**Background**

Our brand sells first drones online to teenagers and parents. The parcel goes by post, and most returns come from broken arms, broken rotors or a battery that the customer could not fit. We want a foldable camera quadcopter for rooms and calm gardens. Handset and charging lead are supplied separately.

**Goals**

- Fly for at least 0.16 h on one 3.7 V lithium cell, at an average draw of 20 W.
- Keep level and hold its height without help from the pilot.
- Send a live picture to a phone. The camera's view can be set anywhere from level to at least 65° down.
- A 10 N knock on any arm breaks nothing.
- A flat wall, approached from any side, does not reach the turning blades.
- The battery comes out without tools, cannot go in upside down, and charges outside the aircraft.
- The customer can change a rotor blade with a small cross-head screwdriver, and take the rotor protection off by hand.

**Constraints**

- Ready to fly, with rotors turning and protection on: at most 330 x 330 x 65 mm.
- Folded for the parcel, with protection off: at most 140 x 105 x 65 mm.
- Mass: at most 140 g.
- Charging: 5 V through a micro-USB plug.
- Volume: 100,000 a year.
- Cost: 14 euros ex works for the aircraft, without handset and packaging.
- The maker is a toy moulder with its own assembly line. Its moulds take two side slides at most, and assembly is by hand with screwdrivers and small presses.

---

**What 20 W and 140 g allow**

A 900 mAh cell at 3.7 V holds 3.33 Wh, and 3.33 / 20 = 0.167 h. That just covers the flight time, so hover has to stay under 20 W. Each rotor is sized to lift 31 g, or 124 g in all, on 17 W. The pieces come to 126 g and the leads and solder to about 2 g, so hover at 128 g takes 17 x (128 / 124)^1.5 = 17.8 W. At full throttle each rotor gives 45 g, or 44 g after the drop in its fuse, a reserve of 176 / 128 = 1.38. At the permitted 140 g it would be only 176 / 140 = 1.26.

The other load cases are a 10 N knock at an arm's end, 74 + 11.3 = 85.3 mm from its hinge (853 N mm), and the rotor's reaction torque.

**Large slow rotors that still fit the parcel**

| Choice | Taken | Rejected, and why |
|---|---|---|
| Rotor | 120 mm, geared | 55 mm, direct: ideal hover power for 31 g is 2.2 W instead of 1.0 W. Scaled from a 17.8 W hover, that is 39 W. |
| Blades | hinged at the hub | rigid rotor: laid along the folded front arm, it makes the parcel 171 mm long |
| Folded arms | front pair above rear pair | one level, side by side: to clear the inner arm's pod, the outer arm lies 9.7 + 5.2 = 14.9 mm further out on each side, which makes it about 120 mm wide |
| Motor | lying along the arm | upright: can and shaft are 20.6 mm tall in an arm 12.2 mm deep |
| Guard | two rails and a crossbar | full ring: π x 130 = 408 mm of rail, plus spokes, against about 185 mm; the extra mass comes off a small lift reserve |

The hinges on each side are 67 mm apart and the arms 73 and 74 mm long, so they must pass each other. The front arms' underside is at 32 mm and the rear arms' top at 22.8 mm. The rear blades lie in that 9.2 mm gap. The rear arms fold first.

**Drive: torque needed and torque given**

A brushed coreless motor, 8 x 16 mm, drives an 8-tooth pinion and a 48-tooth crown wheel of module 0.3. The ratio is 6. Cost decides for brushed motors: each needs one transistor, where a brushless motor needs a three-phase driver.

| At the rotor | Needed | Available |
|---|---|---|
| Hover at 124 g, 6,100 rpm | 3.2 N mm | 0.6 x 6 x 0.9 = 3.2 N mm rated |
| Hover at 128 g, 6,200 rpm | 3.24 x 128 / 124 = 3.3 N mm | the same 3.2 N mm rated, 3% too little |
| Full throttle, 7,400 rpm | 3.24 x (7,400 / 6,100)² = 4.8 N mm | 0.89 x 6 x 0.9 = 4.8 N mm at 1.8 A; the 2 A limit gives 5.4 N mm, but at 7,080 rpm |

Direct drive of the same rotor would ask 3.3 N mm of a 0.6 N mm motor. The tooth force is small, 4.8 / 7.45 = 0.64 N, which favours plastic gears; their wear at up to 44,400 rpm needs an endurance run.

The 1.5 mm rotor shaft runs in two flanged brass bushes. A collar on it carries the lift to the upper one. The wheel can drop 0.08 mm before the lower bush stops it, less than the 0.15 mm tip clearance of the teeth.

The motor has no thermal margin to give away, as it hovers 3% above its rated torque. Six vents over the can let the downwash in, and slots in the pod cover let it out.

**Arms that fold, and give way**

Each arm is a channel, open below and 10.3 mm wide, with 1 mm walls. Its tongue ends in an eye on a 4 mm post. The lower 5 mm of the post belongs to the main body and the rest to the top cover, and a 1.7 x 10 screw from below clamps them.

An acetal spring finger drops into a notch when the arm is open and when it is folded. Leaving the notch takes about 30 N mm, well above the rotor's 4.8 N mm. A push of 30 / 85.3 = 0.35 N in the folding direction therefore starts the arm swinging away from the knock.

Upward, the 6.8 mm deep tongue takes the load. With its two inner ribs its second moment of area is about 119 mm⁴, and beside the eye 10 x 79.8 x 4.2 / 119 = 28 MPa, where ABS yields at about 40 MPa; notches and impact are not in this sum. Pushed further open, the rear arm leans on a buttress with a lever of about 5.6 mm. Alone, it would take 853 / 5.6 = 152 N, and 152 x 4.5 / 16.8 = 41 MPa at its root, about the yield of ABS; the pocket's wall shares this, but how much is not worked out.

**Blades and guards as wearing parts**

Two blades turn on pins between a hub and a ribbed cap, held by one screw. Spin holds them out, and a strike swings them back. They are polypropylene, which bends where ABS would crack.

Each guard is pushed up round its pod. Two tapered keys keep it from tipping, and a hook on a thumb tongue holds it.

**A battery that fits one way**

The pack slides in at the tail. Two 1.6 mm runners under it straddle a rail in the bay; upside down, they strike the door, which leaves only 0.4 mm over the pack. Two hooks in the body keep the pack's front from rising and flattening the contacts in a fall. The latch is a tongue of the pack's lid, pressed with about 4 N. The charger and the cell's protection sit inside the case.

**Camera by hand**

A tilt servo would add cost and mass, so the camera turns in two split eyes. An O-ring on each trunnion, squeezed by a fifth, holds the angle. Lugs stop it at level and at 75°.

**Pieces, materials and processes**

| Pieces | Material | Process | What it asks of the shape |
|---|---|---|---|
| Shells, arms, pod covers, guards, hubs and caps, camera and battery cases, button | ABS | injection moulding | walls near 1 mm, 0.7° draft on most faces, two slides at most |
| Blades | PP | injection moulding | edges 0.75 mm thick, two hands |
| Lamp lens | PC | injection moulding | polished mould |
| Detents, crown wheels | acetal | injection moulding | gates clear of rubbing faces |
| Pinions | PA6 | injection moulding | gate on the end face |
| Rotor shafts | stainless steel 304 | cold heading | collar upset in one blow |
| Bushes | brass C260 | cold heading | flange and bore formed together |
| Battery contacts | phosphor bronze | stamping, gold plating | flat foot for soldering |
| Barometer pad | open-cell foam | die cutting | plain square |
| Two circuit boards | FR4 | etched and populated | 0.8 mm thick |

At 100,000 aircraft a year the moulds are spread thinly, and 400,000 shafts and 800,000 bushes favour heading over turning.

Bought parts are the motors, a 15 C cell (13.5 A against 7.5 A at full throttle), the camera sensor, the barometer, the WiFi video module, O-rings, lamp, switch, four motor fuses, connectors, aerials and 32 thread-forming screws.

**Leads through moving joints**

Two leads run from each motor along the hollow arm, round the hinge post and through a slack loop to the flight board. The rear leads are hooked to the floor and rise behind a wall, outside the battery bay. The WiFi plug has three ways and the lamp's socket two, so they cannot be swapped. The WiFi lead has a loop in the nose, so that the belly can hang open for repair. There are no hoses.

**Assembly and service**

1. Build each arm: upper bush, wheel and shaft, then press on the hub while the shaft's lower end stands on an anvil. Add the motor, cover and three screws.
2. Fit camera and WiFi module in the belly cover, and screw it to the main body.
3. Drop in the arms and detents. The body's part of each hinge post holds its arm upright.
4. Screw down the flight board and plug in the leads.
5. Add lens, lamp and button, then the top cover, screwed from below.
6. Fit blades, hub caps, guards and the battery, whose lid has been cemented on and has set.

The customer reaches blades, guards and battery without opening the body.

**Check against the brief**

The model does not yet have two changes required below before release: its crossbars still lack the arcs, and its guards the stiffer rails that go with them; and it has neither the lower mass nor the stronger motor that hover needs.

| Target | Verdict |
|---|---|
| 0.16 h at 3.7 V and 20 W | To be tested. 0.167 h by calculation, but it uses nearly the whole charge: 3.2 / 3.33 = 96%. If the cell yields less at 5.4 A, it must be a larger one. |
| Level and height hold | To be tested. Inertial sensor and barometer are fitted. |
| Live picture | To be tested. |
| Tilt of 65° | Met: 75°. |
| 10 N knock | To be tested, above all at the eye and the rear buttress, which must be thickened first unless the wall's share proves large enough. |
| Wall from any side | Missed. Sideways the guards stand 4 mm outside the blades; nose or tail first, the blades reach about 17 mm past them. Before release each crossbar must run on as an arc round its rotor until it stands outside the blades there too; the 330 mm leave room for it, but it needs stiffer rails, whose gap to the blades has to be worked out again, and the lift has no room for the added mass, as the aircraft's 128 g are already above the 124 g that the rotors are sized for: as much must be saved elsewhere, or a stronger motor found. |
| Battery out by hand, one way up, charged outside | Met: about 4 N on the latch, 1.6 mm runners against a 0.4 mm gap, and the charger in the pack. |
| Blade and guard changes | Met: one screw for a pair of blades, none for a guard. |
| 330 x 330 x 65 mm | Met: 299 x 267 x 55 mm with rotors turning. |
| 140 x 105 x 65 mm folded | Met: about 122 x 91 x 55 mm. |
| 5 V, micro-USB | Met: the pack takes 0.5 A from 5 V, and its case is open for the socket. |
| 140 g | Not yet shown: about 128 g as drawn, which leaves 12 g for the arcs and stiffer rails. Their mass must be worked out, and 128 g is already 4 g more than the rotors are sized for. |
| 100,000 a year, two slides, hand assembly | The processes chosen suit the volume, but the slides are not counted: each mould's parting must be settled with the moulder. Welding the battery case by ultrasound would take more than a small press, so its lid is cemented to the tray and clamped in such a press; that costs setting time, and the joint needs a drop test. |
| 14 euros | Not costed; parts, moulds and labour must be priced before release. Brushed motors, hand tilt, moulded snaps and headed metal parts serve it. |

Weak spots, all still open:

- The motor is estimated at 74 °C at its rated torque. The 3% more that it carries at 128 g adds about 3 °C in a room at 25 °C, which leaves 3 °C to the limit of 80 °C. In a garden at 30 °C it would reach 82 °C, so mass must be saved or a stronger motor fitted. It must be measured on the first article.
- Firmware cuts off a blocked motor within 0.1 s, but alone it would let the motor go on drawing 6.4 A if it failed. So each motor has its own fuse on the flight board, a slow one of 2.5 A: it carries the 2 A limit and outlasts the firmware's 0.1 s, and at 6.4 / 2.5 = 2.6 times its rating it should blow within seconds. At about 0.03 ohm it costs 1.8 x 0.03 = 0.05 V at full throttle, and with it 1 g of each rotor's lift. It must be tried with a warm motor on a low cell, which draws less. If the motor overheats first, it needs a thermal cut-out of its own.
- If a weight of 112 g pushes a guard's crossbar straight up, the estimated gap to the blades falls from about 5 mm to 0.3 mm. The aircraft's 128 g would take up 4.7 x 128 / 112 = 5.4 mm, so the blades would strike the guard. Before release the stiffer rails that the arcs need must cure this too.

design.py (build123d, millimetres) builds the pieces and their assembly, and ends with product, the parts list, where each made piece names the folder of its shop programs. Its other words: bodies: what moves as one, the first standing still; joins: how the copies of a body hold; joints: a tree, each at 0 in the pose drawn; stops: copies that meet at the end of a range; couples: gears, screws, belts and cables; followers: pushed along until they touch; cables: drawn only; order: each copy with the way it comes from, and how far; show: about six seconds of the product at work; bends: pressed aside as the other moves; limbs: a latch, tab or flap that bends as part of its piece; yearly: how many are made in a year; spec: the ratings, loads, sizes and flows of such a product; drives: what moves each axis; tools: tool points with their payload; balances: it walks, flies, swims or balances. Part 1 of 3:

FILE: design.py
"""Folding camera quadcopter. The tail is at +x; half outlines give the right side (+y)."""
from functools import cache
from math import acos, cos, degrees, hypot, pi, radians, sin, tan

from build123d import *


# ---- Mouldings and screws
WALL, SHELL, RIB = 1.0, 1.1, 0.9
DRAFT, SHUT_OFF = 0.7, 3
SMALL, LARGE = 1.4, 1.7  # thread-forming screws
PILOT = {SMALL: 1.1, LARGE: 1.35}
CLEAR = {SMALL: 1.6, LARGE: 1.9}
WELL = {SMALL: 2.9, LARGE: 3.5}
BOSS = {SMALL: 3.0, LARGE: 3.6}
WELL_BOSS = {SMALL: 4.7, LARGE: 5.6}

# ---- Fuselage; a third number in an outline is the corner's radius
NOSE = (-61.4, 0, 100)
PLAN = [(-59.2, 17.3, 4), (-51.5, 24, 4), (-34, 27.3, 150), (-12.3, 30.2, 4), (3.8, 19.4, 5), (36, 18.9, 400), (70, 14.9)]
WING_Y = 34
CANOPY = [  # x, height at the middle, crease (y, z), foot of the facet (y, z), height of the wing at WING_Y
    (-66, 43.6, (17.0, 43.0), (18.0, 42.6), 39.0),
    (-54, 46.9, (17.3, 45.8), (18.7, 45.3), 42.8),
    (-42, 49.2, (17.6, 47.8), (19.8, 47.1), 45.3),
    (-30, 50.7, (17.9, 49.1), (20.8, 48.3), 47.2),
    (-18, 51.5, (18.2, 49.8), (21.8, 48.9), 48.2),
    (-4, 51.9, (19.0, 50.0), (22.8, 49.2), 48.6),
    (12, 51.8, (21.0, 49.5), (24.5, 48.8), 48.2),
    (30, 51.2, (22.0, 48.8), (25.5, 48.1), 47.4),
    (48, 50.0, (22.0, 47.8), (25.5, 47.1), 46.4),
    (66, 48.2, (22.0, 46.2), (25.5, 45.5), 44.8)]
CHIN_HALF, CHIN_KNEE = 15.8, 4.7
CHIN = [  # x, underside, slope of the cheeks inside and outside their knee
    (-64, 41, 37, 37), (-54, 33.4, 42, 42), (-44, 28.6, 48, 48), (-34, 27.5, 47, 44), (-24, 27.6, 45, 15), (-14, 28.2, 41, 3), (-4, 29.2, 31, 1), (9, 30.4, 15, 3)]
TAIL = [(56.4, 50), (61.6, 32), (57.6, 10.3)]
FLOOR_Z, DECK_Z, SEAM_Z, LOW_SEAM_Z = 10.3, 17, 42, 18.3
KEEL_HALF, KEEL_FRONT, BELLY_END = 16.5, -31.7, 18.2
RECESS_END = [(5.2, 32), (8.4, DECK_Z)]
SOCKET = [(24.9, 14), (33.3, 27.2, 3), (51.4, 30.3, 2), (56.6, 14)]
SOCKET_ROOF = [(12, 30.8), (33, 23.4)]  # y, z
TAIL_FOOT, TAIL_FOOT_D, TAIL_FOOT_Z = (50.7, 21.6), 4.2, 6.5
PANEL_NOSE = (-23, 0, 28)
PANEL = [(-17, 15.3, 5), (20, 15.8, 300), (51.6, 13.6, 1.8), (50.8, 9.5, 2), (47.4, 6.5, 2)]
PANEL_LINE, PANEL_DEPTH = 0.5, 0.2
BUTTON_D, BUTTON_TOP, BUTTON_FLANGE_Z, BUTTON_TRAVEL, BUTTON_FLOAT = 9.2, 51.8, 50.2, 0.25, 0.4  # it rests on the switch, and floats under the cover
EDGE_BLEND = 0.7
SCOOP_HALF, SCOOP_X = 8.5, (54, 57.3)  # finger room under and over the pack's end
LEAD_HOOKS, LEAD_HOOK_Y, LEAD_HOOK_Z = (25.5, 42.5), (7.7, 10.5), 13.2  # keep the rear motors' leads on the floor
DUCT_END = 18.2  # a wall that guides the pack, and behind which those leads rise
LENS_END, LENS_Z = -51.5, (40.2, 43.2)
LENS_PIN = (-55.8, 6.5)
LAMP = (-51, 0, 41.5)
FOLD_STOP_X = -2.2  # a rib behind the wall that stops the folded front arm
NOSE_SCREW, NOSE_SEAT, NOSE_JOINT = (-49.5, 11), 36.5, 38
BELLY_SCREWS, BELLY_SEAT, BELLY_JOINT = [(-24.3, 11.5), (12.5, 11.5)], 11, 12.5
BELLY_BOTTOM = [(-27.8, 8.3, 1), (6, 8.4, 60), (BELLY_END - 0.2, 9.6, 1)]
BELLY_VENTS, BELLY_VENT_PITCH = 6, 3.6

# ---- Camera
PIVOT_X, PIVOT_Z, TILT = -40.2, 20.2, 75
CAMERA_W, CAMERA_H, CAMERA_FACE = 17.8, 13.4, -10.8
EYE_KNOB_D, EYE_KNOB_Y = 8, (13.2, 16.6)
EYE_BORE, JOURNAL_PLAY, JOURNAL_END, STALK_WEB = 4.7, 0.2, 13.8, (4.6, 11.6)
RING_BORE, RING_CORD, RING_STRETCH, RING_Y = 3, 1, 0.1, 14.5  # O-ring 3 x 1 on each trunnion, squeezed by a fifth in the split eye
LUG_REACH, LUG_HALF, LUG_Y = 9.6, 1, (3.6, 5)  # tilt stops
CAMERA_PIN = (6.6, 4.3)
SENSOR, SENSOR_BACK = 8, -3
SENSOR_GRIP, SENSOR_PLAY = 0.04, 0.15  # two springy ribs hold the sensor square on its seat, and those behind it stand clear
BELLY_RIM = [(-50, PIVOT_Z), (-23.2, PIVOT_Z), (-21.7, DECK_Z), (BELLY_END + 2, DECK_Z)]

# ---- Arms: origin on the rotor's axis, +x outward, heights as on a front arm
ARMS = {
    "front": dict(hinge=(-22, 23.5), length=73, angle=120, fold=-114, drop=0, tongue=37, roof=48.6, fin=4, ridge=45.6, step=(-50.5, -56)),
    "rear": dict(hinge=(45, 23.5), length=74, angle=59, fold=116, drop=21.4, tongue=35.1, roof=26.7, fin=1.8, ridge=44, step=(-47, -51.5))}
ARM_HALF, ARM_BOTTOM, ARM_TOP, ARM_BEVEL, TONGUE_H = 5.15, 32, 44.2, 0.6, 6.8
RIDGE_END, RIDGE_SKEW = -54.7, -0.55
EYE_R, EYE_WALL, EYE_OFFSET = 5.5, 1.3, 3.4  # the hinge lies toward the side that folds against the body
POST_D, POST_PLAY, POST_SPLIT, END_PLAY = 4, 0.2, 5, 0.1  # the body's post holds the arm upright until the cover is on
THRUST_D, THRUST_WELL = 10.6, 7  # a plain disc under the eye, on which the leads slide
BUTTRESS, BUTTRESS_L, BUTTRESS_Z = (4.8, 6.4), 7.5, 18  # the rear arm's open stop: its span along the tongue's heel
EYE_HUB_D, WIRE_GATE, WIRE_GATE_H = 6.1, (128, 192), 2.6
DETENT_H, DETENT_Z, NOTCH, NOTCH_FLANK, DETENT_PRELOAD = 3.2, 3.3, 0.45, 55, 0.3  # about 30 N mm to leave a notch
FINGER, FINGER_T, DETENT_SCREW, DETENT_PIN_D, DETENT_PIN_PITCH = 12, 1.6, (-17.4, -8.3), 1.8, 7.2
POD_R, POD_TOP_R, POD_BOTTOM, POD_SHOULDER, CROWN_TOP, POD_ROOF = 9.7, 9.2, 27.5, 44.8, 46.2, 43.3
BULGE_X, BULGE_R, BULGE_TOP = 3.7, 7.6, 37.5
CATCH_HALF, CATCH_BACK, CATCH_Z = 3.2, 9.7, (33.6, 36.3)
SNAP_HALF, SNAP_Z, SNAP_BARB = 2, 34.8, 0.45  # the pod cover's hook, which catches in the pod's window from inside
SPIGOT_R, SPIGOT_ARC, SPIGOT_PLAY = 7.7, (50, 162), 0.03  # centres the cover, and so the lower bush, in the pod
STIFFENER_Y, STIFFENER = (2.9, 4), [(-7.6, 35), (-14.5, 35), (-22, 34.1), (-38, 33.6)]  # x, z: ties the cup to the screws
OUTLETS, OUTLET = (-14.6, -17.6, -24, -27), (4.8, 1.6)  # the downwash enters at the vents and leaves under the motor
COLLAR_BLOCK = (-9.4, 6.4)
VENTS, VENT_FIRST, VENT_PITCH, VENT_Y = 3, -13.2, 5.1, 2.3
POD_EAR, EAR_TOP, EAR_SEAT = (-11.9, 6.2), 35, 33.7
ARM_SCREW_X, TONGUE_RIBS, TONGUE_RIB_X, CUP_RIB_Y = -40, (-2.1, 2.2), -50, 4.8
LEG = [(POD_BOTTOM + 0.3, -0.3, 6.9, 11.6), (0, 0.1, 3.8, 5.4)]  # z, from x, to x, width

# ---- Drive: the motor lies along the arm under the vents, and its pinion turns a crown wheel
MOTOR_D, MOTOR_L, MOTOR_SHAFT_D, MOTOR_SHAFT_L, MOTOR_FACE, MOTOR_Z = 8, 16, 1, 4.6, -10.2, 38
SADDLES, MOTOR_GRIP, MOTOR_PLAY = (-11, -20.9), 0.04, 0.15  # the pod screws clamp the can between the cover's two saddles and the arm's saddle and spine
SPINE_HEEL = 2.5  # the spine ends in the motor's back stop, and the cooling air passes on both sides of it
PINCH_X, MOTOR_PINCH = (-17, -14.5), 0.05  # a pad on each of the arm's springy walls presses on the can and keeps it from turning
MODULE, PINION_TEETH, WHEEL_TEETH, PRESSURE_ANGLE, SHIFT, BACKLASH = 0.3, 8, 48, 20, 0.5, 0.1
RATIO = WHEEL_TEETH / PINION_TEETH
PINION_TIP, PINION_ROOT, PINION_L, PINION_X = 1.56, 0.95, 3, -8.8
WHEEL_RING, TIP_CLEARANCE = (6.95, 7.95), 0.15
SHAFT_D, SHAFT_L, SHAFT_POINT, SHAFT_Z = 1.5, 15.5, 0.2, 33.2
COLLAR_D, COLLAR_H = 2.6, 0.7  # the wheel is pressed up to it, and it carries the thrust to the upper bush
PRESS, PINION_PRESS, BUSH_PRESS = 0.02, 0.04, 0.04  # interference; shafts and bushes are knurled on top of it and drawn plain
BUSH_D, BUSH_BORE, BUSH_L, BUSH_FLANGE_D, BUSH_FLANGE = 3, 1.6, 2, 4, 0.5
LOWER_BUSH_Z, BUSH_BOSS_D, FLOAT = 35.5, 4.9, (0.08, 0.05)  # float under the wheel and over the collar; the lower bush stops the wheel before its teeth bottom
MOTOR_RATED, MOTOR_PEAK, MOTOR_RPM, MESH_EFFICIENCY = 0.0006, 0.001, 42500, 0.9  # N m at 1.3 A and at 2 A, to which the controller limits it, and the speed at 2 A
# Each rotor lifts 31 g at 6100 rpm at the motor's rated torque, 32 g at 6200 rpm in hover, and 45 g at 7400 rpm and 1.8 A at full throttle, less 1 g for the drop in its fuse.

# ---- Propellers
HUB_L, HUB_W, STEM_D, STEM_Z = 19.8, 6.6, 4.6, 45.9
HUB_BOSS_D, HUB_BOSS_H, HUB_WEB = 4.6, 0.6, 0.6
HUB_Z, CAP_Z, HUB_JOINT, HUB_SEAT = (49.5, 50.7), (53.3, 55.1), 52.6, 53.8
BLADE_PIN_X, BLADE_PIN_D, BLADE_PLAY, HUB_POST = 6.6, 2.5, 0.25, (2.3, 2.5)
BLADE_Z, BLADE_EYE_R, BLADE_EYE_H = 52, 3, 2.4
BLADE_EDGE = 0.75  # thickness of the edges
BLADE = [  # distance from the pin, leading edge (y, z), trailing edge (y, z), thickness, camber; drawn as it spins, at rest it hangs 2 degrees lower in its play
    (2, (1.9, 0), (-1.9, 0), 1.6, 0),
    (4, (2.8, 0.1), (-3.3, -0.5), 1.5, 0),
    (6, (3.6, 0.4), (-5.2, -1.4), 1.4, 0.1),
    (8, (4.1, 0.8), (-7.1, -2.3), 1.3, 0.3),
    (10, (4.4, 1.0), (-8.6, -3.0), 1.2, 0.5),
    (12, (4.4, 1.1), (-9.2, -3.3), 1.2, 0.6),
    (15, (4.0, 1.0), (-9.2, -3.3), 1.2, 0.7),
    (19, (3.3, 0.7), (-9.1, -3.3), 1.1, 0.7),
    (26, (2.1, 0.2), (-8.9, -3.2), 1.1, 0.6),
    (35, (0.5, -0.6), (-8.6, -3.2), 1.0, 0.5),
    (44, (-1.1, -1.4), (-8.3, -3.2), 0.9, 0.4),
    (49, (-2.0, -1.8), (-8.1, -3.2), 0.9, 0.3),
    (51.5, (-2.6, -2.1), (-8.0, -3.2), 0.9, 0.2),
    (52.8, (-3.4, -2.3), (-7.5, -3.2), 0.9, 0.2)]
BLADE_SWING = (-103, 107)
ROTORS = {  # arm, side, hand (1 is anticlockwise from above), angle of the hub, angles of its blades
    "front left": ("front", -1, -1, -44, (-7, -6)),
    "front right": ("front", 1, 1, 40, (6, 0)),
    "rear left": ("rear", -1, 1, 43, (3, 2)),
    "rear right": ("rear", 1, -1, -44, (3, 2))}

# ---- Guards
GUARD_PLAY, GUARD_END_PLAY, GUARD_WALL, GUARD_END, GUARD_LIP, HOOK = 0.1, 0.03, 1.3, -6.8, 1.5, 0.35
GUARD_SLIT, TONGUE_T, TONGUE_ROOT = 1, 1.1, 27.8  # the tongue, freed by a slit on each side, lets go at about 1.5 N on the tab
GUARD_BOTTOM, GUARD_LEVEL, GUARD_SIDE, GUARD_UPRIGHT, HEEL_TOP = 26.4, 31, 32.6, 35.3, 33.5
KEY_X, KEY_Y, KEY_W, KEY_PLAY = -1.2, 8.3, 1.4, 0.03  # a tapered key at each rail's root seats in a slot of the pod, so that the guard cannot tip into the blades
GUARD_HEEL = [(GUARD_END - 0.1, 27.9), (-3.5, 27.9), (-2.2, GUARD_BOTTOM)]
RAIL_TOP = [(-3, 31), (30, 31.8, 200), (55.5, 33.8, 27), (68.6, 53.2)]
RAIL_UNDER = [(70.9, 51.6), (57.2, 30.9, 29.5), (30, 28.8, 200), (-3, 28)]
RAIL_PLAN = [(-3, 11.9), (66.5, 10.6), (70.8, 6)]
RAIL_W, TAB_END, TAB_HALF = 2.3, 18.6, 3

# ---- Battery and boards
PACK_FRONT, PACK_HALF, PACK_Z, PACK_SPLIT, PACK_PLAY, PACK_HEADROOM = -4, 14.3, (22, 34), 32, 0.25, 0.4
CELL, CELL_X = (45, 25, 8), 32.3
LATCH_ROOT, LATCH_HALF, LATCH_T, LATCH_CATCH, LATCH_PLAY, LATCH_OPEN = 45, 6, 1.7, 1.1, 0.3, 5.6  # about 4 N on the thumb ridge frees it
LATCH_BARB = SCOOP_X[1] - SHELL - LATCH_PLAY
RUNNER_Y, RUNNER_H, RUNNER_FLARE = 0.8, 1.6, 1.5  # two runners straddle the bay's rail; wrong way up, they strike the door
KEEPER_X, KEEPER_Y, KEEPER_LIP, KEEPER_TOP, KEEPER_RAMP = (3.5, 7.5), (12.3, 16.9), 2.8, 37.7, 2.5  # two hooks hold the pack's front down, so that it cannot flatten the contacts
GRIP_HALF, GRIP_H = 7.5, 2.6  # the lip that the pack is drawn by
PCB = 0.8
PACK_BOARD_X, PACK_BOARD_HALF, PAD_Z, CHARGE_LAMP = (-2.8, 8.8), 12.8, 33, (1.2, 10.4)
BOARD_X, BOARD_HALF, BOARD_Z, BOARD_SCREW, BOARD_REST = (-15, 35), 16, 38, (-7.2, 5), (11, 15.3)
CONTACT_X, CONTACT_Y, CONTACT_W, CONTACT_T, CONTACT_TAB, CONTACT_TAB_L = 14.5, 3.5, 4.6, 0.3, 2.4, 1.8
CONTACT_PRESS = 0.8  # how far the pack lifts the free leaf, against 1.9 N
CONTACT_SLOT, BOARD_CORNER, AERIAL_X, CELL_LEAD, CELL_LEAD_HOLE, HEAT_LEAD = (3.6, 1.2), 1, 33.5, (6, 9.5), 1.2, (0.3, 5.4)
CONTACT_SHIFT, CONTACT_FOOT, CONTACT_NECK, CONTACT_R, CONTACT_BEND, CONTACT_TIP_BEND, CONTACT_TIP = 0.3, 2.6, 1.1, 0.9, 28, 58, 2
SOCKET_Y, SOCKET_DEPTH, SOCKET_PINS = 12.2, 7.6, 6.25  # JST PH, side entry
FUSE, FUSE_X = (1.6, 3.2, 1.1), -SOCKET_DEPTH - 3  # one behind each motor socket, measured from its mouth
SIGNAL_X, SIGNAL_Y, SIGNAL_DEPTH = -14.4, 3.6, 4.3  # JST SH, side entry
SIGNAL_PITCH, LAMP_WAYS, WIFI_WAYS = 1, 2, 3  # the WiFi module's plug is too wide for the lamp's socket, so the two cannot be swapped
SWITCH, SWITCH_H, PLUNGER_D, PLUNGER_H, PLUNGER_SOCKET = 4.5, 3, 2.4, 7, 3.4
BAROMETER, BAROMETER_SIZE, PAD_SIDE, PAD_CORNER, PAD_T = (6.5, 7), (2.5, 2, 0.95), 6, 0.8, 5
PAD_SEAT = BOARD_Z + PCB + BAROMETER_SIZE[2] + PAD_T - 0.4
AERIAL_D, AERIAL_RISE, AERIAL_RUN, WIFI_AERIAL = 0.5, 4, 22, (7, -3)
WIFI_X, WIFI_HALF, WIFI_Z, WIFI_PINS = (-19.5, 8.5), 10, 11.5, [(-17, 7.5), (6, -7.5)]
LEAD = 0.7


# ---- Sketch and feature helpers
def outline(corners):
    """A polygon, rounded where a corner has a radius."""
    face = Face(Wire.make_polygon([c[:2] for c in corners]))
    for x, y, radius in (c for c in corners if len(c) > 2):
        face = face.fillet_2d(radius, [min(face.vertices(), key=lambda v: hypot(v.X - x, v.Y - y))])
    return face if face.normal_at().Z > 0 else -face


def both_sides(half, *middle):
    """The corners of a symmetric outline from those of its +y half."""
    return [*middle, *[(x, -y, *r) for x, y, *r in half], *half[::-1]]


def pair(x, y):
    return [(x, y), (x, -y)]


def inset(face, amount):
    return Face(face.outer_wire().offset_2d(-amount, kind=Kind.INTERSECTION)) if amount else face


def tapered(face, low, high, true_at, angle=DRAFT):
    """A drafted prism along z that has the face's size at true_at; a positive angle narrows it upward."""
    prism = Solid.extrude(Pos(0, 0, low) * face, (0, 0, high - low))
    sides = [f for f in prism.faces() if abs(f.normal_at().Z) < 0.5]
    return prism.draft(sides, Plane.XY.offset(true_at), angle)


def across(corners, half=45):
    """A side outline (x, z), extruded to both sides."""
    return Solid.extrude(Plane.XZ.offset(-half) * outline(corners), (0, -2 * half, 0))


def peg(d, root, tip):
    """A drafted boss, pin or hole along z, d across at its tip."""
    plane = Plane((0, 0, root), z_dir=(0, 0, 1 if tip > root else -1))
    return Solid.make_cone(d / 2 + abs(tip - root) * tan(radians(DRAFT)), d / 2, abs(tip - root), plane)


def rod(d, low, high):
    return Solid.make_cylinder(d / 2, high - low, Plane.XY.offset(low))


def block(x0, x1, y0, y1, z0, z1):
    return Solid.make_box(abs(x1 - x0), abs(y1 - y0), abs(z1 - z0), Plane((min(x0, x1), min(y0, y1), min(z0, z1))))


def rib(x0, x1, y0, y1, root, tip):
    """A drafted rib or slot along z, with these sizes at its tip."""
    face = outline([(x0, y0), (x1, y0), (x1, y1), (x0, y1)])
    return tapered(face, min(root, tip), max(root, tip), tip, DRAFT if tip > root else -DRAFT)


def turned(corners):
    """A half section (r, z), revolved about z."""
    return Solid.revolve(Plane.XZ * outline(corners), 360, Axis.Z)


def polar(r, angle, centre=(0, 0)):
    return (centre[0] + r * cos(radians(angle)), centre[1] + r * sin(radians(angle)))


def sector(angles, low, high):
    """A drafted wedge about z between two angles, which reaches past the pod."""
    face = outline([polar(r, a) for r, a in ((5, angles[0]), (16, angles[0]), (16, sum(angles) / 2), (16.5, angles[1]), (5, angles[1]))])
    return tapered(face, low, high, low)


def lead_in(d, z, way, size=0.3):
    """The chamfer at the mouth of a hole that runs from z in the direction way."""
    return Solid.make_cone(d / 2 + size, d / 2 - 0.1, size + 0.1, Plane((0, 0, z), z_dir=(0, 0, way)))


def pin(d, root, tip, size=0.3):
    """A pin or journal with a chamfered tip."""
    way = 1 if tip > root else -1
    flare = abs(tip - root) * tan(radians(DRAFT)) * (abs(tip - root) > 3)
    return turned([(0, root), (d / 2 + flare, root), (d / 2, tip - way * size), (d / 2 - size, tip), (0, tip)])


def screw_well(size, mouth, seat, through):
    """A counterbored screw hole along z."""
    return [peg(WELL[size], mouth, seat), rod(CLEAR[size], min(seat, through), max(seat, through))]


def pilot(size, mouth, bottom):
    return [peg(PILOT[size], mouth, bottom), lead_in(PILOT[size], mouth, 1 if bottom > mouth else -1, 0.2)]


def mirrored(solids):
    """The solids of the right side and their twins on the left."""
    return [*solids, *[s.mirror(Plane.XZ) for s in solids]]


# ---- Fuselage
LENS_MID = sum(LENS_Z) / 2
SEAM = [(-75, LENS_MID), (LENS_END + 1, LENS_MID), (-36, 40.8), (-2, SEAM_Z), (14, SEAM_Z, 3), (19.7, LOW_SEAM_Z), (56.8, LOW_SEAM_Z), (57.6, PACK_Z[0] - PACK_PLAY), (75, PACK_Z[0] - PACK_PLAY)]
DOOR_TOP = PACK_Z[1] + PACK_HEADROOM
AXLE = Plane((PIVOT_X, 0, PIVOT_Z), x_dir=(1, 0, 0), z_dir=(0, 1, 0))


def tongue_z(arm):
    return arm["tongue"] - arm["drop"]


def tail_x(z):
    """Where the tail's outer face lies at this height."""
    (x0, z0), (x1, z1) = TAIL[:2] if z > TAIL[1][1] else TAIL[1:]
    return x0 + (x1 - x0) * (z - z0) / (z1 - z0)


@cache
def plan(depth=0):
    return inset(outline(both_sides(PLAN, NOSE)), depth)


def canopy_line(row):
    """Points (y, z) from wing to wing, over the facets and the crown."""
    _, middle, (y1, z1), (y2, z2), wing = row
    crown = [(k * y1, middle - (middle - z1) * k * k) for k in (0.5, 0.85, 0.96)]
    facet = [(y1 + k * (y2 - y1), z1 + k * (z2 - z1)) for k in (0.25, 0.75)]
    slope = [(y2 + k * (WING_Y - y2), z2 + k * (wing - z2)) for k in (0.06, 0.25, 0.55, 1)]
    side = crown + facet + slope
    return [*[(-y, z) for y, z in side[::-1]], (0, middle), *side]


@cache
def canopy(depth=0):
    """All that lies under the crown, its facets and the two wings, which blend into each other."""
    sections, spacing = [], [y for y, _ in canopy_line(CANOPY[3])]
    for row in CANOPY:
        with BuildSketch(Plane.YZ.offset(row[0])) as section:
            with BuildLine():
                top = [Vector(y, z - depth) for y, z in canopy_line(row)]
                add(Edge.make_spline(top, parameters=spacing))
                Polyline(top[-1], (WING_Y, 5), (-WING_Y, 5), top[0])
            make_face()
        sections.append(section.sketch.face().outer_wire())
    return Solid.make_loft(sections)


@cache
def chin(depth=0):
    """All that lies above the underside of the nose and of the front shelves."""
    sections = []
    for x, z, inner, outer in CHIN:
        y, low = CHIN_HALF - 0.55 * depth, z + 1.1 * depth
        knee = low + CHIN_KNEE * tan(radians(inner))
        side = [(y, low), (y + CHIN_KNEE, knee), (y + 18, knee + (18 - CHIN_KNEE) * tan(radians(outer))), (y + 18, 62)]
        sections.append(Wire.make_polygon([(x + (0.3 + 0.3 * (x < -50)) * depth, *p) for p in side + [(-a, b) for a, b in side[::-1]]]))
    return Solid.make_loft(sections)


def corner_edges(part, x0, x1):
    """The upright edges of the flanks between x0 and x1."""
    return [e for e in part.edges() if x0 < e.center().X < x1 and abs(e.center().Y) > 10 and e.bounding_box().size.Z > 5]


def scoop(way, depth, low, high):
    """The finger room under (way = -1) or over (1) the pack's end, grown by depth."""
    face = outline(both_sides([(SCOOP_X[way > 0] - depth, SCOOP_HALF + depth, 1.2 + depth), (70, SCOOP_HALF + depth)]))
    return tapered(face, low, high, DOOR_TOP if way > 0 else PACK_Z[0], -way * DRAFT)


@cache
def cover_skin(depth=0):
    """The top cover's outer body, or the room that lies depth inside it."""
    top, knee = (tail_x(56) - 1.04 * depth, 56), (tail_x(DOOR_TOP) - 1.04 * depth, DOOR_TOP)
    tail = [top, knee, (68, DOOR_TOP), (68, 9)] if depth else [top, *TAIL[1:]]
    with BuildPart() as sockets:
        add(tapered(inset(outline(both_sides(SOCKET)), depth), 14, 33, LOW_SEAM_Z))
        roof = [(y, z - 1.06 * depth) for y, z in SOCKET_ROOF] + [(SOCKET_ROOF[1][0], 9)]
        extrude(Plane.YZ * outline(roof + [(-y, z) for y, z in roof[::-1]]), 70, both=True, mode=Mode.INTERSECT)
        if not depth:
            chamfer([e for e in sockets.edges() if e.bounding_box().min.Z > 20 and abs(e.center().Y) > 17], 0.6)
    with BuildPart() as skin:
        add(tapered(plan(depth), 14, 56, 36))
        add(canopy(1.05 * depth), mode=Mode.INTERSECT)
        add(across([(-70, 9), (-70, 56), *tail]), mode=Mode.INTERSECT)
        if not depth:
            fillet([*skin.faces().sort_by(Axis.Z)[-1].edges(), *corner_edges(skin, TAIL[0][0], TAIL[1][0])], EDGE_BLEND)
        add(sockets.part)
        add(scoop(1, depth, DOOR_TOP - (not depth), 58), mode=Mode.SUBTRACT)
    return skin.part


@cache
def body_skin(depth=0):
    """The main body's outer body, or the room that lies depth inside it."""
    top = 45 + depth
    (x0, z0), (x1, z1) = RECESS_END
    rear = [(x0, top + 3), (x0, z0), (x1, z1), (BELLY_END, DECK_Z), (BELLY_END + 0.2, FLOOR_Z), TAIL[2], TAIL[1], (TAIL[1][0], top + 3)]
    keel = [(KEEL_FRONT - 0.3, 38), (KEEL_FRONT, PIVOT_Z), *BELLY_RIM[1:3], (13, DECK_Z), (13, 38)]
    with BuildPart() as keel_skin:
        add(Solid.extrude(Plane.XZ.offset(-31) * inset(outline(keel), depth), (0, -62, 0)))
        add(tapered(outline(both_sides([(-40, KEEL_HALF - depth), (20, KEEL_HALF - depth)])), 9, 40, DECK_Z, -DRAFT), mode=Mode.INTERSECT)
        if not depth:
            fillet(corner_edges(keel_skin, KEEL_FRONT - 1, KEEL_FRONT), 1)
    with BuildPart() as skin:
        add(chin(depth))
        add(Solid.extrude(Plane.XZ.offset(-31) * inset(outline(rear), depth), (0, -62, 0)))
        add(tapered(plan(depth), 9, top, 36, -DRAFT), mode=Mode.INTERSECT)
        add(keel_skin.part)
        add(tapered(inset(outline(both_sides(SOCKET)), depth), FLOOR_Z + depth, 20 + depth, LOW_SEAM_Z, -DRAFT))
        if not depth:
            fillet([*skin.faces().sort_by(Axis.Z)[0].edges(), *corner_edges(skin, TAIL[2][0], TAIL[1][0] - 1)], EDGE_BLEND)
        add(scoop(-1, depth, 5, 55), mode=Mode.SUBTRACT)
    return skin.part


def over_seam():
    """What the main body leaves to the top cover; the lower scoop's wall rises to just under the pack's runners."""
    return across([*SEAM, (75, 60), (-75, 60)]) - block(SCOOP_X[0] - 2, 62, -SCOOP_HALF - 2, SCOOP_HALF + 2, DECK_Z, PACK_Z[0] - RUNNER_H - 0.3)


@cache
def belly_skin(depth=0):
    side = [(KEEL_FRONT - 1.2, PIVOT_Z + 3.7), *[(x, z, *(r if r[0] > 1 else [])) for x, z, *r in BELLY_BOTTOM], (BELLY_END - 0.1, PIVOT_Z + 3.7)]
    with BuildPart() as skin:
        add(Solid.extrude(Plane.XZ.offset(-31) * inset(outline(side), depth), (0, -62, 0)))
        add(tapered(outline(both_sides([(-40, KEEL_HALF - depth), (25, KEEL_HALF - depth)])), 5, 26, DECK_Z, -DRAFT), mode=Mode.INTERSECT)
        if not depth:
            sole = [e for e in skin.edges() if e.bounding_box().max.Z < 10 and (abs(e.center().Y) > 10 or abs(e.center().X + 5) > 20)]
            fillet([*sole, *corner_edges(skin, KEEL_FRONT - 2, BELLY_BOTTOM[0][0])], 1)
    return skin.part


def mouth(arm, low, high, angle):
    """The sector that an arm's tongue sweeps; its two ends are the stops for open and folded."""
    way = 1 if arm["fold"] > 0 else -1
    opened, folded = arm["angle"], arm["angle"] + arm["fold"]
    outer = polar(ARM_HALF + EYE_OFFSET + 0.05, opened - 90 * way, arm["hinge"])
    inner = polar(ARM_HALF - EYE_OFFSET + 0.05, folded + 90 * way, arm["hinge"])
    reach = 24 if way < 0 else 17
    corners = [polar(-1, opened, outer), polar(16, opened, outer), polar(24, (opened + folded) / 2, arm["hinge"]), polar(reach, folded, inner), inner]
    return tapered(outline(corners), low, high, tongue_z(arm) + TONGUE_H / 2, angle)


def body_mouths():
    relief = rib(-7, -0.5, 21, 28, 46, 34.4)  # for the folded front arm's step
    return mirrored([relief, *[mouth(arm, tongue_z(arm) - 0.5, tongue_z(arm) + 12, -DRAFT) for arm in ARMS.values()]])


def cover_mouths():
    return mirrored([mouth(arm, tongue_z(arm) - 4, tongue_z(arm) + TONGUE_H + 0.3, DRAFT) for arm in ARMS.values()])


def lens_window(play=0):
    low, high = LENS_Z[0], LENS_Z[1] - play
    return across([(-70, low), (LENS_END - play, low, 1.3), (LENS_END - play, high, 1.3), (-70, high)])


def camera_slot():
    """The way of the flat cable and of the camera's lugs; its front end stops the tilt."""
    rise = CHIN[3][1] - PIVOT_Z
    front = PIVOT_X + (rise - LUG_HALF * cos(radians(TILT))) / tan(radians(TILT)) - LUG_HALF * sin(radians(TILT))
    return rib(front + 0.1, -19, -LUG_Y[1] - 0.4, LUG_Y[1] + 0.4, 34, DECK_Z - 1)


def eye_gap():
    """The room between the camera's two eyes."""
    web_x, web_y = PIVOT_X + STALK_WEB[0], STALK_WEB[1]
    return tapered(outline(both_sides([(PIVOT_X - 8, EYE_KNOB_Y[0]), (web_x - 0.4, EYE_KNOB_Y[0]), (web_x, web_y), (KEEL_FRONT + 2, web_y)])), PIVOT_Z - 6, PIVOT_Z + 14, PIVOT_Z)


def eye_bore():
    return AXLE * rod(EYE_BORE, EYE_KNOB_Y[0] - 1, EYE_KNOB_Y[1] - EYE_WALL)


def camera_eye(way):
    """Half of the right eye with its stalk: the upper half for way = 1, the lower for -1."""
    inner, outer = EYE_KNOB_Y[0] - 0.2, EYE_KNOB_Y[1]
    with BuildPart() as eye:
        add(AXLE * turned([(0, inner), (EYE_KNOB_D / 2, inner), (EYE_KNOB_D / 2 - 0.1, outer + 0.1), (0, outer + 0.1)]))
        add(rib(PIVOT_X - 6, PIVOT_X + 6, 0, outer - 0.06, PIVOT_Z - way, PIVOT_Z + 5 * way), mode=Mode.INTERSECT)
        chamfer(eye.faces().sort_by(Axis.Y)[-1].edges().filter_by(GeomType.LINE, reverse=True), 0.35)
        add(block(PIVOT_X, KEEL_FRONT + 0.5 + 0.6 * (way < 0), STALK_WEB[1] - 0.2, outer - 1.4, PIVOT_Z - 2.6, PIVOT_Z + 2.6))
        add([eye_gap(), eye_bore()], mode=Mode.SUBTRACT)
        split(bisect_by=Plane.XY.offset(PIVOT_Z), keep=Keep.TOP if way > 0 else Keep.BOTTOM)
    return eye.solid()


def thrust_boss(d, root, face):
    """A hinge boss with cross ribs, on which the arm's eye bears."""
    reach = THRUST_D / 2
    return [peg(d, root, face), rib(-reach, reach, -SHELL / 2, SHELL / 2, root, face), rib(-SHELL / 2, SHELL / 2, -reach, reach, root, face)]


def keeper(grow=0):
    """The block from which the right hook over the pack's front is cored."""
    (x0, x1), (y0, y1) = KEEPER_X, KEEPER_Y
    face = outline([(x0 - grow, y0 - grow), (x1 + grow, y0 - grow), (x1 + grow, y1), (x0 - grow, y1)])
    return tapered(face, DECK_Z - 1, KEEPER_TOP, KEEPER_TOP, SHUT_OFF)


def keeper_window():
    """The opening in the deck through which that hook's underside and its lead-in are moulded; the belly cover hides it."""
    (x0, x1), under = KEEPER_X, PACK_Z[1] + PACK_PLAY
    below = across([(x0 - 2, 0), (x0 - 2, under), (x1 - KEEPER_RAMP, under), (x1 + 2, under + KEEPER_RAMP + 2), (x1 + 2, 0)])
    return keeper(0.1) & below & rib(x0 - 2, x1 + 2, 0, KEEPER_Y[0] + KEEPER_LIP, 0, KEEPER_TOP)


def body_wells():
    wells = at_both(NOSE_SCREW, *screw_well(LARGE, 26, NOSE_SEAT, NOSE_JOINT + 1)) + mirrored([keeper_window()])
    for arm in ARMS.values():
        wells += at_both(arm["hinge"], peg(THRUST_WELL, tongue_z(arm) - 9, hinge_seat(arm)), rod(CLEAR[LARGE], hinge_seat(arm), tongue_z(arm) + POST_SPLIT + 1))
    return wells + mirrored([rib(x - 1.3, x + 1.3, LEAD_HOOK_Y[0] - 0.2, LEAD_HOOK_Y[1], FLOOR_Z - 1, LEAD_HOOK_Z) for x in LEAD_HOOKS])  # windows under the lead hooks


def buttress():
    """Stands square behind the heel of the open rear arm's tongue."""
    arm = ARMS["rear"]
    facing = arm["angle"] - 90 - degrees(acos(EYE_R / (ARM_HALF + EYE_OFFSET)))
    return Pos(*arm["hinge"]) * Rot(0, 0, facing) * rib(EYE_R + 0.1, EYE_R + BUTTRESS_L, *BUTTRESS, FLOOR_Z, BUTTRESS_Z)


def hinge_seat(arm):
    return tongue_z(arm) - 1.3


def at_both(place, *solids):
    """The solids at a place (x, y) on the right side, and on the left."""
    return [Pos(x, y) * s for x, y in pair(*place) for s in solids]


def beside(arm, shift):
    return (arm["hinge"][0] + shift[0], arm["hinge"][1] + shift[1])


@cache
def make_top_cover():
    bosses = [peg(BUTTON_D + 4.4, 53, BUTTON_TOP - 4), *at_both(NOSE_SCREW, peg(BOSS[LARGE], 52, NOSE_JOINT)), *at_both(BOARD_REST, peg(2, 52, BOARD_Z + PCB)),
              Pos(*BAROMETER) * peg(PAD_SIDE, 53, PAD_SEAT),
              *mirrored([rib(47, 58, 7.5, 7.5 + SHELL, 52, DOOR_TOP), rib(23, 23 + SHELL, BOARD_HALF + 0.3, 20, 52, PACK_Z[0] + 2),  # guides of pack and board
                         rib(FOLD_STOP_X, FOLD_STOP_X + SHELL, BOARD_HALF + 1, 24, 52, SEAM_Z + 0.2)])]
    holes = [peg(BUTTON_D + 2.4, 46, BUTTON_FLANGE_Z + BUTTON_FLOAT), rod(BUTTON_D + 0.4, 48, 54), *at_both(NOSE_SCREW, *pilot(LARGE, NOSE_JOINT, 45.8)),
             lead_in(BUTTON_D + 2.4, BUTTON_TOP - 4, 1, 0.6), lead_in(BUTTON_D + 0.4, BUTTON_FLANGE_Z + BUTTON_FLOAT, 1), Pos(*BAROMETER) * peg(PAD_SIDE - 2 * SHELL, PAD_SEAT - 1, BUTTON_FLANGE_Z)]
    for arm in ARMS.values():  # upper halves of the hinge posts
        joint, face = tongue_z(arm) + POST_SPLIT, tongue_z(arm) + TONGUE_H + END_PLAY
        bosses += at_both(arm["hinge"], *thrust_boss(POST_D + 0.5, face + 9, face), pin(POST_D, face + 0.4, joint))
        holes += at_both(arm["hinge"], *pilot(LARGE, joint, arm["roof"] - 1.4))
    with BuildPart() as fittings:
        add(bosses)
        add(cover_skin(SHELL / 2), mode=Mode.INTERSECT)
    with BuildPart() as groove:
        line = outline(both_sides(PANEL, PANEL_NOSE))
        extrude(Pos(0, 0, 45) * (line - inset(line, PANEL_LINE)), 10, dir=(0, 0, 1))
        add(canopy(PANEL_DEPTH), mode=Mode.SUBTRACT)
    with BuildPart() as cover:
        add(cover_skin())
        add(cover_skin(SHELL), mode=Mode.SUBTRACT)
        add([across([*SEAM, (75, 0), (-75, 0)]), *cover_mouths(), lens_window(), groove.part], mode=Mode.SUBTRACT)
        add(fittings.part)
        add(holes, mode=Mode.SUBTRACT)
    return cover.part


@cache
def make_main_body():
    rail_top, sill, guide = PACK_Z[0] - 0.05, PACK_Z[0] - PACK_PLAY, PACK_HALF + PACK_PLAY
    ribs = [rib(BOARD_SCREW[0], PACK_FRONT - 0.05, BOARD_SCREW[1] - SHELL / 2, BOARD_SCREW[1] + SHELL / 2, 16, PACK_SPLIT - 2),  # the pack's stop, rail and guides
            rib(PACK_FRONT + 1.5, BELLY_END, 8.2, 8.2 + SHELL, 9, rail_top),
            rib(BOARD_REST[0] - SHELL / 2, BOARD_REST[0] + SHELL / 2, guide + 0.15, 21, 16, BOARD_Z),
            rib(-2, -2 + SHELL, guide + 0.1, 17, 16, 29),
            tapered(outline([(BOARD_REST[0], guide), (DUCT_END - 2.5, guide), (DUCT_END, guide + 0.6), (DUCT_END, guide + 1.9), (DUCT_END - 2.5, guide + 1.45), (BOARD_REST[0], guide + 1.45)]), 16, PACK_Z[1], PACK_Z[0]),
            keeper(), rib(KEEPER_X[0] + 0.4, KEEPER_X[0] + 0.4 + RIB, KEEPER_Y[1] - 0.5, 21, 16, KEEPER_TOP),  # the hook, tied to the flank
            buttress(), *[rib(x - 1.2, x + 1.2, LEAD_HOOK_Y[0], LEAD_HOOK_Y[1] + SHELL, FLOOR_Z, LEAD_HOOK_Z + SHELL) for x in LEAD_HOOKS]]
    bosses = [rib(BELLY_END - 3, TAIL[2][0], -SHELL / 2, SHELL / 2, 9, rail_top), rib(LAMP[0] - 3.4, LAMP[0] - 1.1, -2.6, 2.6, 28, LAMP[2]), *at_both(NOSE_SCREW, peg(WELL_BOSS[LARGE], 28, NOSE_JOINT)),
              *at_both(LENS_PIN, peg(3, 30, LENS_Z[0]), pin(1.4, LENS_Z[0] - 0.5, LENS_Z[0] + 2.2)), *at_both(BOARD_SCREW, peg(BOSS[SMALL] + 0.4, 16, BOARD_Z))]
    holes = [Pos(*LAMP) * Rot(0, -90, 0) * rod(3.1, 0.5, 4), *at_both(BOARD_SCREW, *pilot(SMALL, BOARD_Z, BOARD_Z - 4.2)), *body_wells(),
             *at_both(TAIL_FOOT, peg(TAIL_FOOT_D - 2.4, FLOOR_Z + 5, TAIL_FOOT_Z + 1.2)), block(tail_x(sill - 0.7), 70, -20, 20, 0, 30)]
    for arm in ARMS.values():  # lower halves of the hinge posts, and the detents' seats
        face, seat, (x, y) = tongue_z(arm) - END_PLAY, tongue_z(arm) + DETENT_Z, beside(arm, DETENT_SCREW)
        bosses += at_both(arm["hinge"], peg(THRUST_D, face - 10, face), pin(POST_D, face - 0.4, tongue_z(arm) + POST_SPLIT, 0.2))
        bosses += at_both((x, y), peg(BOSS[SMALL], seat - 14, seat), rib(-DETENT_PIN_PITCH / 2, DETENT_PIN_PITCH / 2, -0.7, 0.7, seat - 14, seat))
        for pin_x in (x - DETENT_PIN_PITCH / 2, x + DETENT_PIN_PITCH / 2):
            bosses += at_both((pin_x, y), peg(DETENT_PIN_D + 0.5, seat - 14, seat), pin(DETENT_PIN_D, seat - 0.5, seat + 2.2), rib(-SHELL / 2, SHELL / 2, -arm["fin"], arm["fin"], seat - 14, seat))
        holes += at_both(beside(arm, DETENT_SCREW), *pilot(SMALL, seat, seat - 3.8))
    under = [*mirrored([camera_eye(1), rib(-14, 2, KEEL_HALF - WALL - 0.15 - SHELL, KEEL_HALF - WALL - 0.15, DECK_Z + 0.5, DECK_Z - 1.5)]),
             *at_both(TAIL_FOOT, pin(TAIL_FOOT_D, FLOOR_Z + 0.5, TAIL_FOOT_Z, 0.5)), *[Pos(x, -y) * peg(2, DECK_Z + 0.5, WIFI_Z + PCB + 0.1) for x, y in WIFI_PINS]]
    for place, deck in zip(BELLY_SCREWS, (PIVOT_Z + 0.5, DECK_Z + 0.5)):
        under += at_both(place, peg(BOSS[LARGE] + 0.1, deck + 1.2, BELLY_JOINT))
        holes += at_both(place, *pilot(LARGE, BELLY_JOINT, BELLY_SEAT + 6.6))
    with BuildPart() as fittings:
        add(bosses + mirrored(ribs))
        add(body_skin(SHELL / 2), mode=Mode.INTERSECT)
    with BuildPart() as body:
        add(body_skin())
        add(body_skin(SHELL), mode=Mode.SUBTRACT)
        add([over_seam(), *body_mouths(), lens_window(), camera_slot()], mode=Mode.SUBTRACT)
        add([fittings.part, *under])
        add(holes, mode=Mode.SUBTRACT)
    return body.part


def belly_wells():
    return mirrored([Pos(*at) * s for at in BELLY_SCREWS for s in screw_well(LARGE, 7, BELLY_SEAT, BELLY_JOINT + 1)])


def lug_rest():
    return block(KEEL_FRONT - 2, KEEL_FRONT + 3, -LUG_Y[1] - 0.4, LUG_Y[1] + 0.4, PIVOT_Z - LUG_HALF, PIVOT_Z + 2)

@cache
def make_belly_cover():
    with BuildPart() as belly:
        add(belly_skin())
        add(belly_skin(WALL), mode=Mode.SUBTRACT)
        add([across([*BELLY_RIM, (25, 30), (-50, 30)]), lug_rest()], mode=Mode.SUBTRACT)
        add(mirrored([camera_eye(-1)]))
        with Locations(*[p for at in BELLY_SCREWS for p in pair(*at)]):
            add(peg(WELL_BOSS[LARGE], 9.3, BELLY_JOINT))
        with Locations(*[p for at in WIFI_PINS for p in pair(*at)]):  # seats of the WiFi module
            add(peg(3, 9, WIFI_Z))
        with Locations(*WIFI_PINS):
            add(pin(1.4, WIFI_Z - 0.5, WIFI_Z + 1.8))
        add(belly_wells(), mode=Mode.SUBTRACT)
        with BuildSketch(Plane.XY.offset(7)):
            with Locations((sum(WIFI_X) / 2, 0)), GridLocations(BELLY_VENT_PITCH, 0, BELLY_VENTS, 1):
                SlotOverall(16, 1.5, rotation=90)
        extrude(amount=3.5, mode=Mode.SUBTRACT)
    return belly.part


def make_power_button():
    """Its stem has a socket that slips over the switch's plunger, and holds it upright while the cover goes on."""
    seat, under, bore = BOARD_Z + PCB + PLUNGER_H, BUTTON_FLANGE_Z, PLUNGER_D / 2 + 0.05
    foot = seat - PLUNGER_SOCKET
    with BuildPart() as button:
        add(turned([(0, under - 0.2), (0.75, under - 0.2), (0.8, seat), (bore, seat), (bore + 0.03, foot + 0.3), (bore + 0.3, foot), (bore + RIB, foot), (bore + RIB + 0.1, under - 0.2),
                    (3.6, under - 0.2), (3.7, under - 2.2), (BUTTON_D / 2 + 1, under - 2.2), (BUTTON_D / 2 + 1, under),
                    (BUTTON_D / 2, under), (BUTTON_D / 2, BUTTON_TOP, 0.3), (0, BUTTON_TOP)]))
        with BuildSketch(Plane.XY.offset(BUTTON_TOP)):  # power sign
            Circle(3)
            Circle(2.4, mode=Mode.SUBTRACT)
            with Locations((-2.7, 0)):
                Rectangle(2, 2.4, mode=Mode.SUBTRACT)
            with Locations((-1.5, 0)):
                SlotOverall(3.4, 0.6)
        extrude(amount=-0.25, mode=Mode.SUBTRACT)
    return button.part


def make_lamp_lens():
    low, high = LENS_Z
    with BuildPart() as lens:
        extrude(Pos(0, 0, low - 1) * (plan(0.15) - plan(1.45)), high - low + 2, dir=(0, 0, 1))
        add(lens_window(0.15), mode=Mode.INTERSECT)
        with BuildSketch(Plane.XY.offset(low)):  # lugs on the body's pins
            with Locations(*pair(*LENS_PIN)):
                Circle(1.9)
                Rectangle(3.6, 3.8, align=(Align.MAX, Align.CENTER))
                Circle(0.8, mode=Mode.SUBTRACT)
        extrude(amount=LENS_MID - low)
    return lens.part


# ---- Camera: origin on the tilt axis
ALONG_X = Plane((0, 0, 0), x_dir=(0, 1, 0), z_dir=(1, 0, 0))
ALONG_Y = Plane((0, 0, 0), x_dir=(1, 0, 0), z_dir=(0, 1, 0))


def rounded(width, height, radius):
    return outline([(a * width / 2, b * height / 2, radius) for a, b in ((-1, -1), (1, -1), (1, 1), (-1, 1))])


def camera_skin(way, depth=0):
    """The front (way = -1) or the back (1) of the camera with its side bosses, or the room inside."""
    section = rounded(CAMERA_W - 2 * depth, CAMERA_H - 2 * depth, 1.7 - depth)
    boss = [(0, 7), (4.8 - depth, 7), (4.8 - depth, 11.2 - depth, 0.5), (4.1 - depth, 11.2 - depth), (4.1 - depth, EYE_KNOB_Y[0] - 0.2 - depth, 0.4), (0, EYE_KNOB_Y[0] - 0.2 - depth)]
    with BuildPart() as skin:
        if way < 0:
            add(ALONG_X * tapered(section, CAMERA_FACE + 2 * depth, 1, 0, -DRAFT))
            if not depth:
                fillet(skin.faces().sort_by(Axis.X)[0].edges(), 0.4)
        else:
            add(ALONG_X * tapered(section, -1, 8, 0))
            add(ALONG_Y * rod(CAMERA_H + 0.4 - 2 * depth, -10, 10), mode=Mode.INTERSECT)
        add(mirrored([ALONG_Y * turned(boss)]))
        if not depth:
            add(mirrored([ALONG_Y * rod(EYE_BORE - JOURNAL_PLAY, 12.6, JOURNAL_END), ALONG_Y * pin(RING_BORE + RING_STRETCH, 12.6, EYE_KNOB_Y[1] - EYE_WALL - 0.2, 0.2)]))
        split(bisect_by=Plane.YZ, keep=Keep.TOP if way > 0 else Keep.BOTTOM)
    return skin.part


CAMERA_PINS = [(CAMERA_PIN[0], CAMERA_PIN[1]), (-CAMERA_PIN[0], -CAMERA_PIN[1])]


def make_camera_front():
    floor, flank = CAMERA_FACE + SHELL, SENSOR / 2 - SENSOR_GRIP
    with BuildPart() as jaw:
        add(rib(flank, flank + SHELL, -1.3, 1.3, floor + 0.5, SENSOR_BACK - 0.5))
        chamfer(jaw.faces().sort_by(Axis.Z)[-1].edges().sort_by(Axis.X)[0], 0.3)
    with BuildPart() as front:
        add(camera_skin(-1))
        add(camera_skin(-1, SHELL), mode=Mode.SUBTRACT)
        add(ALONG_X * tapered(rounded(13.8, 8.8, 1), CAMERA_FACE - 0.5, floor, CAMERA_FACE, 15), mode=Mode.SUBTRACT)
        add(ALONG_X * turned([(0, floor + 0.5), (3.7, floor + 0.5), (3.6, floor - 0.9, 0.4), (0, floor - 0.9)]))
        add(ALONG_X * turned([(0, floor + 2), (2.25, floor + 2), (2.25, floor - 0.3), (2.8, floor - 1), (0, floor - 1)]), mode=Mode.SUBTRACT)
        add(mirrored([ALONG_X * jaw.part]))
        for y, z in CAMERA_PINS:
            add(ALONG_X * Pos(y, z) * peg(3.5, floor + 0.5, 0))
            add([ALONG_X * Pos(y, z) * s for s in (rod(1.5, -3.2, 1), lead_in(1.5, 0, -1, 0.2))], mode=Mode.SUBTRACT)
    return front.part


def cable_notch():
    """Open to the seam, so that the flat cable is laid in; the nose hides it."""
    return ALONG_X * tapered(outline([(-2.6, -0.6), (2.6, -0.6), (2.6, 9), (-2.6, 9)]), -1, 9, 0, -DRAFT)


def make_camera_back():
    with BuildPart() as fittings:
        for y, z in CAMERA_PINS:
            add(ALONG_X * Pos(y, z) * peg(3.5, 7, 0))
        add(camera_skin(1, WALL / 2), mode=Mode.INTERSECT)
    with BuildPart() as back:
        add(camera_skin(1))
        add(camera_skin(1, SHELL), mode=Mode.SUBTRACT)
        add(fittings.part)
        add([ALONG_X * Pos(y, z) * pin(1.4, 0.3, -2.6) for y, z in CAMERA_PINS])
        add(mirrored([block(CAMERA_H / 2 - 0.3, LUG_REACH, *LUG_Y, -LUG_HALF, LUG_HALF),
                      ALONG_X * rib(3, 3 + SHELL, -1.5, 1.5, CAMERA_H / 2 - 0.5, SENSOR_BACK + SENSOR_PLAY)]))  # lugs, and the ribs behind the sensor
        add(cable_notch(), mode=Mode.SUBTRACT)
    return back.part


# ---- Arms
def eye_centre(arm):
    return (-arm["length"], -EYE_OFFSET)


def arm_underside(arm, lift=0):
    """The side line (x, z) of the arm's lower edge, from the pod to the eye."""
    start, end = arm["step"]
    return [(25, ARM_BOTTOM + lift), (start + 0.4 * lift, ARM_BOTTOM + lift), (end + 0.4 * lift, arm["tongue"] + lift), (-95, arm["tongue"] + lift)]


def pod_plan(depth=0):
    """The pod with its bulge, where arm and cover meet."""
    with BuildSketch() as sketch:
        Circle(POD_R - depth)
        with Locations((BULGE_X, 0)):
            Circle(BULGE_R - depth)
    return sketch.face()


def pod_bore(z):
    """The radius inside the pod at this height."""
    return POD_R + 0.08 - WALL - (POD_R + 0.04 - POD_TOP_R) * (z - ARM_BOTTOM + 2) / (POD_SHOULDER - WALL - ARM_BOTTOM + 2)


@cache
def arm_skin(which, depth=0):
    """An arm's outer body, or the room that lies depth inside it."""
    arm = ARMS[which]
    (ex, ey), half, r = eye_centre(arm), ARM_HALF - depth, EYE_R - depth * EYE_WALL
    tongue_top = arm["tongue"] + TONGUE_H
    corner = (ex + 0.45 * depth, half)
    tangent = polar(r, 90 + degrees(acos(r / (half - ey))), (ex, ey))
    with BuildSketch() as top_view:
        add(outline([(0, -half), (0, half), corner, tangent, (ex, ey), (ex, -half)]))
        with Locations((ex, ey)):
            Circle(r)
    sections = []
    for x, skew, inner, outer in ((12, 0, ARM_TOP, ARM_TOP), (COLLAR_BLOCK[0], 0, ARM_TOP, ARM_TOP), (RIDGE_END, RIDGE_SKEW, arm["ridge"], tongue_top + 0.15),
                                  (RIDGE_END - 2, RIDGE_SKEW, tongue_top, tongue_top), (-90, 0, tongue_top, tongue_top)):
        middle, lean = (inner + outer) / 2 - 1.02 * depth, inner - outer
        x += 0.5 * depth
        flat, fall = ARM_HALF - ARM_BEVEL, 0 if depth or inner == tongue_top else 4
        heights = [(-10, 25), (10, 25), (10, middle - lean - fall), (flat, middle - lean * flat / 10), (-flat, middle + lean * flat / 10), (-10, middle + lean - fall)]
        sections.append(Wire.make_polygon([(x + y * skew, y, z) for y, z in heights]))
    low = ARM_BOTTOM - 1
    crown = [(0, low), (POD_R + 0.04, low), (POD_TOP_R, POD_SHOULDER, 0.5), (8.2, POD_SHOULDER), (8.1, POD_SHOULDER + 0.7), (4, CROWN_TOP), (3.9, POD_ROOF + WALL),
             (BUSH_BOSS_D / 2, POD_ROOF + WALL), (BUSH_BOSS_D / 2 - 0.05, CROWN_TOP - 0.7), (0, CROWN_TOP - 0.7)]
    room = [(0, low - 1), (POD_R + 0.08 - depth, low - 1), (POD_TOP_R + 0.04 - depth, POD_SHOULDER - depth), (3.9 + depth, CROWN_TOP - 0.2 - depth), (3.85 + depth, POD_ROOF + WALL - depth), (0, POD_ROOF + WALL - depth)]
    with BuildPart() as skin:
        add(tapered(top_view.face(), low - depth, 48, arm["tongue"] + TONGUE_H / 2))
        add(Solid.make_loft(sections, ruled=True), mode=Mode.INTERSECT)
        add(rod(16, 30, 50), mode=Mode.SUBTRACT)
        add(turned(room if depth else crown))
        if not depth:
            add(Pos(BULGE_X, 0) * tapered(Face(Wire.make_circle(BULGE_R)), low, BULGE_TOP, ARM_BOTTOM))
            add(tapered(outline(both_sides([(COLLAR_BLOCK[0], COLLAR_BLOCK[1], 0.6), (-5, COLLAR_BLOCK[1])])), low, ARM_TOP - 0.5, ARM_BOTTOM))
            with Locations(*pair(*polar(POD_TOP_R - 0.2, 32))):
                add(turned([(0, BULGE_TOP - 1), (1.4, BULGE_TOP - 1), (1.3, 43, 1), (0, 43)]))
    return skin.part


def key_slots(play=KEY_PLAY):
    return mirrored([rib(KEY_X - KEY_W / 2 - play, KEY_X + KEY_W / 2 + play, KEY_Y - 0.15, POD_R + 1, POD_BOTTOM - 1, GUARD_SIDE)])


def arm_notches(arm):
    """Openings in the arm's rim: for the cover's ears, the guard's keys and the motor leads."""
    reach, centre = WELL_BOSS[SMALL] / 2 + 0.1, eye_centre(arm)
    gate = outline([polar(3.5, WIRE_GATE[0], centre), polar(7.5, WIRE_GATE[0], centre), polar(7.5, WIRE_GATE[1], centre), polar(3.5, WIRE_GATE[1], centre)])
    return [rib(POD_EAR[0] - reach, POD_EAR[0] + reach, -10, 10, ARM_BOTTOM - 2, EAR_TOP), *key_slots(0.1),
            tapered(gate, arm["tongue"] - 1, arm["tongue"] + WIRE_GATE_H, arm["tongue"])]


def pod_window():
    """The guard's hook catches on its outer sill, and the cover's hook on its inner one."""
    return block(CATCH_BACK, 30, -CATCH_HALF, CATCH_HALF, *CATCH_Z) + block(SPIGOT_R, 30, -SNAP_HALF - 0.3, SNAP_HALF + 0.3, SNAP_Z, CATCH_Z[1])


def tooth_half(height):
    """Half the width of a detent's tooth, or of its notch, this far from the tip."""
    return 0.15 + height / tan(radians(NOTCH_FLANK))


def motor_seat(lift=0):
    return Pos(0, 0, MOTOR_Z + lift) * (ALONG_X * rod(MOTOR_D, MOTOR_FACE - MOTOR_L - MOTOR_PLAY, MOTOR_FACE + MOTOR_PLAY))


def ear(d, low, high):
    """A round-ended boss that stands out from the arm's side."""
    x, y = POD_EAR
    with BuildSketch() as sketch:
        with Locations((x, y)):
            Circle(d / 2)
            Rectangle(d, y - ARM_HALF + 0.6 + 1.5 * (low == ARM_BOTTOM), align=(Align.CENTER, Align.MAX))
    boss = tapered(sketch.face(), low, high, high)
    return boss if low == ARM_BOTTOM else boss.fillet(EDGE_BLEND, [e for e in boss.faces().sort_by(Axis.Z)[-1].edges() if e.center().Y > ARM_HALF])
